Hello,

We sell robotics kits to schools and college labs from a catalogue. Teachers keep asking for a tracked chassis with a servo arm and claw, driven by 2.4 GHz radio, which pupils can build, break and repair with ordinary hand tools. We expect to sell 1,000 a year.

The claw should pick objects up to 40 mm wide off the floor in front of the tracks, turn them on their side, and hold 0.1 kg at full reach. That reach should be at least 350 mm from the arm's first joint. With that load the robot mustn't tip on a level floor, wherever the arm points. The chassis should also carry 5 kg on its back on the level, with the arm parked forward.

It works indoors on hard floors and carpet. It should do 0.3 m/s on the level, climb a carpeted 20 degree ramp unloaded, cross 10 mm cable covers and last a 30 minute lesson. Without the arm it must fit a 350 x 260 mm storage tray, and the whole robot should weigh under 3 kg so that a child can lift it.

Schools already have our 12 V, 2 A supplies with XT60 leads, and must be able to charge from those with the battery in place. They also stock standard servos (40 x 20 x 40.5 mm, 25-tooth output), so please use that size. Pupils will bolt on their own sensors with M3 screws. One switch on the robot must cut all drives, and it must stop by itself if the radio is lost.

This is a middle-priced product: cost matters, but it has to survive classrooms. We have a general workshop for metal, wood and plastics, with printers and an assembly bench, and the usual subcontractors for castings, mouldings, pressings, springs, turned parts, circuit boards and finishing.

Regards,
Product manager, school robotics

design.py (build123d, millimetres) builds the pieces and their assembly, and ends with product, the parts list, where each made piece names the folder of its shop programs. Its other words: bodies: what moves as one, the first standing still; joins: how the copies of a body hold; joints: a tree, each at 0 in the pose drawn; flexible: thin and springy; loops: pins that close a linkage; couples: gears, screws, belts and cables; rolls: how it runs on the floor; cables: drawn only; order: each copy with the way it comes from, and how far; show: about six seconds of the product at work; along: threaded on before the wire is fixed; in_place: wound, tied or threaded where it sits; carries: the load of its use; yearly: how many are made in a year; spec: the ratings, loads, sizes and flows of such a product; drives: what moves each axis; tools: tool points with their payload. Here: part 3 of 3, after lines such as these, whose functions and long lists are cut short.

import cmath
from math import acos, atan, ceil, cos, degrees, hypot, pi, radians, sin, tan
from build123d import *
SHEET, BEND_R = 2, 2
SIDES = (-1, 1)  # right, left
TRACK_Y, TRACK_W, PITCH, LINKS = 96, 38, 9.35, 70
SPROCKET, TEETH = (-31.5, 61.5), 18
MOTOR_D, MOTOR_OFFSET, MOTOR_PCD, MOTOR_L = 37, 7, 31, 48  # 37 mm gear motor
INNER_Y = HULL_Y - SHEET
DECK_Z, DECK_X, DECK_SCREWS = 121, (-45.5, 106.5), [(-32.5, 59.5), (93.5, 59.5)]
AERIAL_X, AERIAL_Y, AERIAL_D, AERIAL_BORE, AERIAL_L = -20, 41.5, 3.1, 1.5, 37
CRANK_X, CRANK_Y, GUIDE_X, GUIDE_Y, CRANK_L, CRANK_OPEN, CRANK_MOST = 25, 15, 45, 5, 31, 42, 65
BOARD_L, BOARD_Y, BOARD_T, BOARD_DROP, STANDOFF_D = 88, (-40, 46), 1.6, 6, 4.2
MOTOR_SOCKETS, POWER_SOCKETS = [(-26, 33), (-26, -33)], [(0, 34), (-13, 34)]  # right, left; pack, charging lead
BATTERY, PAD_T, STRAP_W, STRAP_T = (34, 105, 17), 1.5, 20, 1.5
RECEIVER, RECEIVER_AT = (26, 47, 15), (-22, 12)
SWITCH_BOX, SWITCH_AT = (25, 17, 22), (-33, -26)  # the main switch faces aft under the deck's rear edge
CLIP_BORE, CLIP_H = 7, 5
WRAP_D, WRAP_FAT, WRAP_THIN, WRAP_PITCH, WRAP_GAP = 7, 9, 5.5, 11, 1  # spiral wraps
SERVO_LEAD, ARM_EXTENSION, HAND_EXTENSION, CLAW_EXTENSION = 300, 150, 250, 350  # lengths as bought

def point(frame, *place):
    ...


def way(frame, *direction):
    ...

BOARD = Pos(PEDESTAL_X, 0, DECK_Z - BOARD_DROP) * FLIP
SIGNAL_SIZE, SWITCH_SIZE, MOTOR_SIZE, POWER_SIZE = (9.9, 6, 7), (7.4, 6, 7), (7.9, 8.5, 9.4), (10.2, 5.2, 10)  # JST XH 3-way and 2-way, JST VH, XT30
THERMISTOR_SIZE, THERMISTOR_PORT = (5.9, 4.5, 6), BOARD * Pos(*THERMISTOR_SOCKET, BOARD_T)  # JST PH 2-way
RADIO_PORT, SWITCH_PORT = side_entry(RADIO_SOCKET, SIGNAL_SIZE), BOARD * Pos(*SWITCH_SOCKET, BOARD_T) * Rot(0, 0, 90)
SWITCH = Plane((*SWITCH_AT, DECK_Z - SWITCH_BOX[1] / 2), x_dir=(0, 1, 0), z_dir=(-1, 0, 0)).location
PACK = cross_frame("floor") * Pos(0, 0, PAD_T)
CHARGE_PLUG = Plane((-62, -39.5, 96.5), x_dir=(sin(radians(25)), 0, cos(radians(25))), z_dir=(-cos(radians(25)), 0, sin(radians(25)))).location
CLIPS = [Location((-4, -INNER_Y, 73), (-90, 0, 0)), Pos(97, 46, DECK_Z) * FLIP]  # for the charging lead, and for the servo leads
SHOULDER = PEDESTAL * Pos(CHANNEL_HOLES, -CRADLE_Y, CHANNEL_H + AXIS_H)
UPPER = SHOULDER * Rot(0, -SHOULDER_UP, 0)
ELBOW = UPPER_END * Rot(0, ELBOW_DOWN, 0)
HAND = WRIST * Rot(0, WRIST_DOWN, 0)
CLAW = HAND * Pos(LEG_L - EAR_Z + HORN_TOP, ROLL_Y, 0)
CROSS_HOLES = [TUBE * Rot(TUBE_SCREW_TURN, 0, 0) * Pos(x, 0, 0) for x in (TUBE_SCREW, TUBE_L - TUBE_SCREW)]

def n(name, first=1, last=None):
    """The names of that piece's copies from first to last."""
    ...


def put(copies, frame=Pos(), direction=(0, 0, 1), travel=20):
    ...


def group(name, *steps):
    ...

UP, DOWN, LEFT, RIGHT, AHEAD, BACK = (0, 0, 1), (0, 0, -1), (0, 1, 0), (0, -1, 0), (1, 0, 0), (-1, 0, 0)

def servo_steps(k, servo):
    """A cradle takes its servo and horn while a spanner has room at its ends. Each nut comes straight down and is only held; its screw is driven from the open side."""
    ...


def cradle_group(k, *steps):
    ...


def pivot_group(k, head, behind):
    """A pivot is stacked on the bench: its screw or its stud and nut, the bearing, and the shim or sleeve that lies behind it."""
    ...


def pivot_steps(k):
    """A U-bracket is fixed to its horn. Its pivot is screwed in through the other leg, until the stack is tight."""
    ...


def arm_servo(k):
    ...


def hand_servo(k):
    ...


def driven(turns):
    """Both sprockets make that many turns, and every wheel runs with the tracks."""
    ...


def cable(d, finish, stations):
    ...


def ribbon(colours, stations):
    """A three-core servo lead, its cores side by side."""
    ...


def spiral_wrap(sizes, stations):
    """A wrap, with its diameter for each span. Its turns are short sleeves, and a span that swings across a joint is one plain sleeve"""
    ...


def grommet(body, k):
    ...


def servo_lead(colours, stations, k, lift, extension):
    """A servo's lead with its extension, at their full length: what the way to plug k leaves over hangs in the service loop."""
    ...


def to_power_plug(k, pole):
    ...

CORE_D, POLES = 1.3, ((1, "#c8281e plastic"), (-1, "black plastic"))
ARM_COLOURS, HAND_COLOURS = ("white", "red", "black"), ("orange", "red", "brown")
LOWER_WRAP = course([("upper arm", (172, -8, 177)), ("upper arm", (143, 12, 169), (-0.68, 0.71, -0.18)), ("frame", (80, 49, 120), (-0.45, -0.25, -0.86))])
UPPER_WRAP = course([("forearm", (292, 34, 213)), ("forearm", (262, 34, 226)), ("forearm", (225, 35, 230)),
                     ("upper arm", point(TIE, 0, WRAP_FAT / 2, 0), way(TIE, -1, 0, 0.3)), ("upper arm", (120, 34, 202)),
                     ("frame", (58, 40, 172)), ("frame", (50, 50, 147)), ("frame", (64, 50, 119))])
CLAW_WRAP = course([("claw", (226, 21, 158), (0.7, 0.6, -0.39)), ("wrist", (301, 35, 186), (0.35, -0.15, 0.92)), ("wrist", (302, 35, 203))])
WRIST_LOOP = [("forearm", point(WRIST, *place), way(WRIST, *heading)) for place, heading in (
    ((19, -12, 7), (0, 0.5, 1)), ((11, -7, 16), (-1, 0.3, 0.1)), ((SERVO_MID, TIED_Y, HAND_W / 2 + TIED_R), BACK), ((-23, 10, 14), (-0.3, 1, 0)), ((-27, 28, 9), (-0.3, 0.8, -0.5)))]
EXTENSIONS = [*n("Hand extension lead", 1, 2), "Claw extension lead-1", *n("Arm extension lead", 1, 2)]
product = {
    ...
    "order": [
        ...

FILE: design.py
        put(n("Track pin", 1, LINKS), direction=RIGHT, travel=38), put(n("Track pin", LINKS + 1, 2 * LINKS), direction=LEFT, travel=38),

        cradle_group(0, put(["Shoulder stop-1"], SHOULDER, RIGHT), put(n("Stop screw", 1, 2), SHOULDER, LEFT, 8)),
        cradle_group(1, put(n("Cradle stud", 1, 2), ELBOW, UP, 35), *servo_steps(1, arm_servo(2))),
        cradle_group(2, put(n("Cradle stud", 3, 4), ELBOW, UP, 35), *servo_steps(2, hand_servo(1))),
        *[pivot_group(k - 1, [f"Pivot stud-{k}", f"Pivot nut-{k}"], f"Pivot shim-{k}") for k in (1, 2)], pivot_group(2, ["Wrist pivot screw-1"], "Pivot sleeve-1"),
        group("upper arm", {"put": ["Arm bracket-1"]}, put(["Arm bracket-2"], UPPER, AHEAD), put(n("Web screw", 3, 6), UPPER, BACK, 70), put(n("Web nut", 3, 6), UPPER, AHEAD, 70)),
        group("forearm", {"put": ["Forearm tube-1"]}, put(["Tube hub-1"], ELBOW, BACK), put(["Tube hub-2"], ELBOW, AHEAD), put(n("Cross screw", 1, 2), CROSS_HOLES[0]),
              put(["Angle bracket-1"], ELBOW, BACK), put(n("Hub screw", 1, 4), ELBOW, BACK), put(["Angle bracket-2"], ELBOW, AHEAD), put(n("Hub screw", 5, 8), ELBOW, AHEAD),
              put(["@cradle 2"], ELBOW, UP, 35), put(["@cradle 3"], ELBOW, UP, 35), put(n("Cradle nut", 4, 7), ELBOW, DOWN)),
        *[group(f"finger {k}", {"put": n("Finger plate", 2 * k - 1)}, put(n("Finger plate", 2 * k), CLAW, (0, 0, 2 * k - 3)), put(n("Tip screw", k), CLAW),
                put(n("Tip nut", k), CLAW, DOWN)) for k in (1, 2)],
        group("claw", {"put": ["Claw plate-1"]}, put(n("Servo post", 1, 4), CLAW, DOWN), put(n("Post screw", 1, 4), CLAW), put(hand_servo(3), CLAW, DOWN),
              {"put": n("Claw servo screw", 1, 4), "path": [way(CLAW, 0, 0, -10), way(CLAW, 25, 0, 0)]}, put(["Horn-5"], CLAW), put(["Spline screw-5"], CLAW),
              put(["Drive crank-1"], CLAW), put(n("Crank screw", 1, 2), CLAW),
              put(n("Claw spacer", 1, 3), CLAW), put(["Idle crank-1"], CLAW), put(["Guide link-1", "Guide link-3"], CLAW), put(["@finger 1"], CLAW, DOWN),
              put(["@finger 2"], CLAW, DOWN), put(n("Claw screw", 1, 7), CLAW), put(["Guide link-2", "Guide link-4"], CLAW, DOWN), put(n("Claw nut", 1, 7), CLAW, DOWN, 10)),
        group("hand", {"put": ["Wrist bracket-1"]}, put(hand_servo(2), HAND, AHEAD, 30), put(n("Roll servo screw", 1, 4), HAND, BACK, 75),
              put(n("Roll servo nut", 1, 4), HAND, AHEAD), put(["Horn-4"], HAND, AHEAD), put(["Spline screw-4"], HAND, AHEAD), put(["Claw flange-1"], HAND, AHEAD),
              put(n("Flange screw", 1, 2), HAND, AHEAD), put(["@claw"], CLAW, AHEAD), put(n("Tongue screw", 1, 2), CLAW)),
        group("board", {"put": ["Controller board-1"]},
              put([*n("Servo socket", 1, 5), "Signal socket-1", "Switch socket-1", "Thermistor socket-1", *n("Motor socket", 1, 2), *n("Battery socket", 1, 2)], direction=DOWN)),
        group("deck", {"put": ["Upper deck-1"]}, put(n("Board standoff", 1, 4), travel=10)),
        group("deck and arm", {"put": ["Pedestal channel-1"]}, put(["Pedestal channel-2"], direction=BACK), put(n("Web screw", 1, 2), direction=BACK, travel=50),
              put(n("Web nut", 1, 2), direction=AHEAD, travel=45), put(["@cradle 1"]), put(n("Cradle nut", 1, 3), direction=AHEAD, travel=25),
              put(n("Cradle screw", 1, 3), travel=35), *servo_steps(0, arm_servo(1)), put(["@deck"], direction=DOWN),
              put(n("Foot nut", 1, 2), direction=BACK, travel=12), put(n("Foot nut", 3, 4), direction=AHEAD, travel=12), put(n("Foot screw", 1, 4), direction=DOWN),
              put(["@board"], direction=DOWN), put(n("Board screw", 1, 4), direction=DOWN), put(["Receiver-1", "Cable clip-2"], direction=DOWN),
              put(["Main switch-1", "Main switch rocker-1"], direction=DOWN), put(n("Aerial tube", 1, 2)),
              put(["@upper arm"], UPPER, AHEAD, 45), *pivot_steps(0), put(["@forearm"], UPPER, AHEAD, 60), *pivot_steps(1), put(["@hand"], HAND, AHEAD, 40), *pivot_steps(2)),
        put(["@deck and arm"], travel=60), put(n("Deck screw", 1, 4)), {"put": ["Cable tie-1", "Wrist tie-1"], "in_place": "tied"},
        put(EXTENSIONS, direction=AHEAD, travel=10), put(["Signal plug-1"], direction=BACK, travel=6),
        put(["Switch plug-1", "Thermistor plug-1", *n("Motor plug", 1, 2), *n("Battery plug", 1, 2)], direction=DOWN, travel=12),
        put(["Charging plug-1", "Charging plug cap-1"], CHARGE_PLUG, UP, 30),  # it comes on its lead, and is led out at the rear
    ],
    "show": [
        {"move": {"shoulder": 20, "wrist pitch": 70}, "seconds": 1.25},
        {"move": {**driven(1), "claw": CRANK_MOST - CRANK_OPEN}, "seconds": 1.5, "steady": True},
        {"move": {"shoulder": -21, "elbow": 20, "wrist pitch": 50}, "seconds": 1},
        {"move": {"claw": -30}, "seconds": 0.5},
        {"move": {"shoulder": 45, "elbow": -25, "wrist pitch": 100, "wrist roll": 90}, "seconds": 1.25},
        {"move": {**driven(0), "wrist roll": 0}, "seconds": 1.5, "steady": True},
    ],
    # Supply: the 7.4 V pack (20 A) feeds the board through two 16 AWG leads, a 15 A fuse and a power MOSFET.
    # The rocker at the stern is main switch and stop button: it holds that MOSFET on through a 26 AWG pair, and cuts every drive
    # 7.4 V rail, 13.5 A peak: for each track motor (3 A stall) a 4 A fuse, an H-bridge with dead time and a 20 milliohm shunt, and a 22 AWG pair from its VH socket.
    # The controller ramps the tracks' voltage by 4.6 V a second, also when the stick is released or the radio is lost, and the bridges brake once it is down.
    # The controller cuts a track that draws over 2.5 A for 1 s, or over 1.2 A for 30 s.
    # 6 V rail A, 5 A: shoulder and elbow servos (2.5 A stall each), by the white, red and black leads in the lower wrap.
    # 6 V rail B, 5 A: wrist pitch, roll and claw servos (1.4 A stall each), by the orange, red and brown leads in the upper wrap.
    # 5 V rail, 0.2 A: the microcontroller, and the receiver by its three-way lead. Each servo reads its own potentiometer; there are no brakes.
    # A buffer on that rail lifts the receiver's 3.3 V serial line to the microcontroller's level
    # Charging: the XT60 at the rear takes a plain 12 V 2 A supply (10 to 18 V). Behind a fuse and a diode, which keeps its pins dead, the board's two-cell charger
    # gives 1.5 A up to 8.4 V, measured at the pack, whose own board then balances the cells. It reads the pack's thermistor by a 26 AWG pair, and stops after 3 h
    # The wraps hang free but for one loose tie, and the leads slide in them. Each lead is drawn as long as it is bought, and its loop under the deck stays inside the hull.
    "cables": [
        *servo_lead(ARM_COLOURS, [grommet("frame", 0), ("frame", (110, -19, 167), (0.85, -0.5, 0.15)), ("upper arm", (176, -21, 173), (0.9, 0.35, 0.25)),
                                  ("upper arm", (181, -14, 177)), *LOWER_WRAP], 3, 0, ARM_EXTENSION),
        *servo_lead(ARM_COLOURS, [grommet("forearm", 1), ("forearm", point(ELBOW, 26, -19, -6)), ("upper arm", (182, -15, 183)), *LOWER_WRAP], 4, 2, ARM_EXTENSION),
        *servo_lead(HAND_COLOURS, [grommet("forearm", 2), *WRIST_LOOP, *UPPER_WRAP[1:]], 0, -4, HAND_EXTENSION),
        *servo_lead(HAND_COLOURS, [grommet("wrist", 3), ("wrist", point(HAND, 29, 23.5, 7)), ("wrist", point(HAND, 25, 27, 18)), ("wrist", point(HAND, 10, 36, 17)),
                                   *UPPER_WRAP], 1, -2, HAND_EXTENSION),
        *servo_lead(HAND_COLOURS, [grommet("claw", 4), *CLAW_WRAP, *UPPER_WRAP], 2, 0, CLAW_EXTENSION),
        *spiral_wrap([WRAP_D] * 2, LOWER_WRAP), *spiral_wrap([WRAP_THIN] * 2, CLAW_WRAP), *spiral_wrap([WRAP_D] * 3 + [WRAP_FAT] * 2 + [WRAP_D] * 2, UPPER_WRAP),
        *ribbon(ARM_COLOURS, [("frame", (RECEIVER_AT[0] + RECEIVER[0] / 2, 6, 112), AHEAD), ("frame", point(RADIO_PORT, 0, 0, SIGNAL_SIZE[2] + 5), AHEAD)]),
        *[cable(CORE_D, colour, [("frame", point(SWITCH, -pole * 3.5, 0, -SWITCH_BOX[2]), AHEAD), ("frame", (10, -22 - pole * 1.5, 94), AHEAD),
                                 ("frame", point(SWITCH_PORT, pole * 1.25, 0, SWITCH_SIZE[2] + 5), UP)])
          for pole, colour in POLES],
        *[cable(1.1, "grey plastic", [("frame", (RECEIVER_AT[0] + RECEIVER[0] / 2, RECEIVER_AT[1] + side * 18, 117), AHEAD), ("frame", (-2, side * 36, 115), (0, side, 0)),
                                      ("frame", (AERIAL_X + 7, side * AERIAL_Y, 111), BACK), ("frame", (AERIAL_X, side * AERIAL_Y, DECK_Z - SHEET), UP),
                                      ("frame", (AERIAL_X, side * AERIAL_Y, DECK_Z - SHEET + AERIAL_L), UP)]) for side in SIDES],
        *[cable(1.6, colour, [("frame", (SPROCKET[0] + pole * 11, side * (INNER_Y - MOTOR_L - 5), SPROCKET[1] - MOTOR_OFFSET), (0, -side, 0)),
                              ("frame", (SPROCKET[0] + pole * 8 + 4, side * 6, 66)), ("frame", (-12 + pole * 2, side * 14, 88)), ("frame", (12, side * 28, 88 - pole * 2)),
                              ("frame", point(BOARD, x + pole * 2, y, BOARD_T + MOTOR_SIZE[2] + 5), UP)])
          for side, (x, y) in zip(SIDES, MOTOR_SOCKETS) for pole, colour in POLES],
        *[cable(3, colour, [("frame", point(PACK, -BATTERY[0] / 2, -30 + pole * 2, 8), BACK), ("frame", (112, -55 + pole * 1.5, 54 + pole * 1.5)), ("frame", (88, -57 + pole, 58 + pole * 2)),
                            ("frame", (68 + pole * 2, -41 + pole, 77 + pole)), to_power_plug(0, pole)]) for pole, colour in POLES],
        *[cable(CORE_D, colour, [("frame", point(PACK, -BATTERY[0] / 2, -42 + pole, 8), BACK), ("frame", (100, -48 + pole, 64)), ("frame", (76, -53, 76 + pole)),
                                 ("frame", point(THERMISTOR_PORT, pole, 0, THERMISTOR_SIZE[2] + 5), UP)]) for pole, colour in POLES],
        *[cable(3, colour, [*(("frame", point(CHARGE_PLUG, pole * 3.4, 0, z), way(CHARGE_PLUG, *DOWN)) for z in (0, -9)), ("frame", (-30, -48, 82 + pole * 2)),
                            *(("frame", point(CLIPS[0], x, -pole * 1.5, CLIP_H), AHEAD) for x in (-3, 3)), ("frame", (22, -60, 65 + pole * 2)),
                            ("frame", (46, -61, 60 + pole * 2)), ("frame", (58 + pole, -47 - pole, 62 + pole * 1.5)), ("frame", (51 + pole * 2, -33 - pole, 77)),
                            to_power_plug(1, pole)]) for pole, colour in POLES],
    ],
    "carries": [{"on": ["Upper deck-1"], "newtons": 49}],
    "spec": {"grams": 2300, "size": [None, 230, None], "volts": 7.4},
}
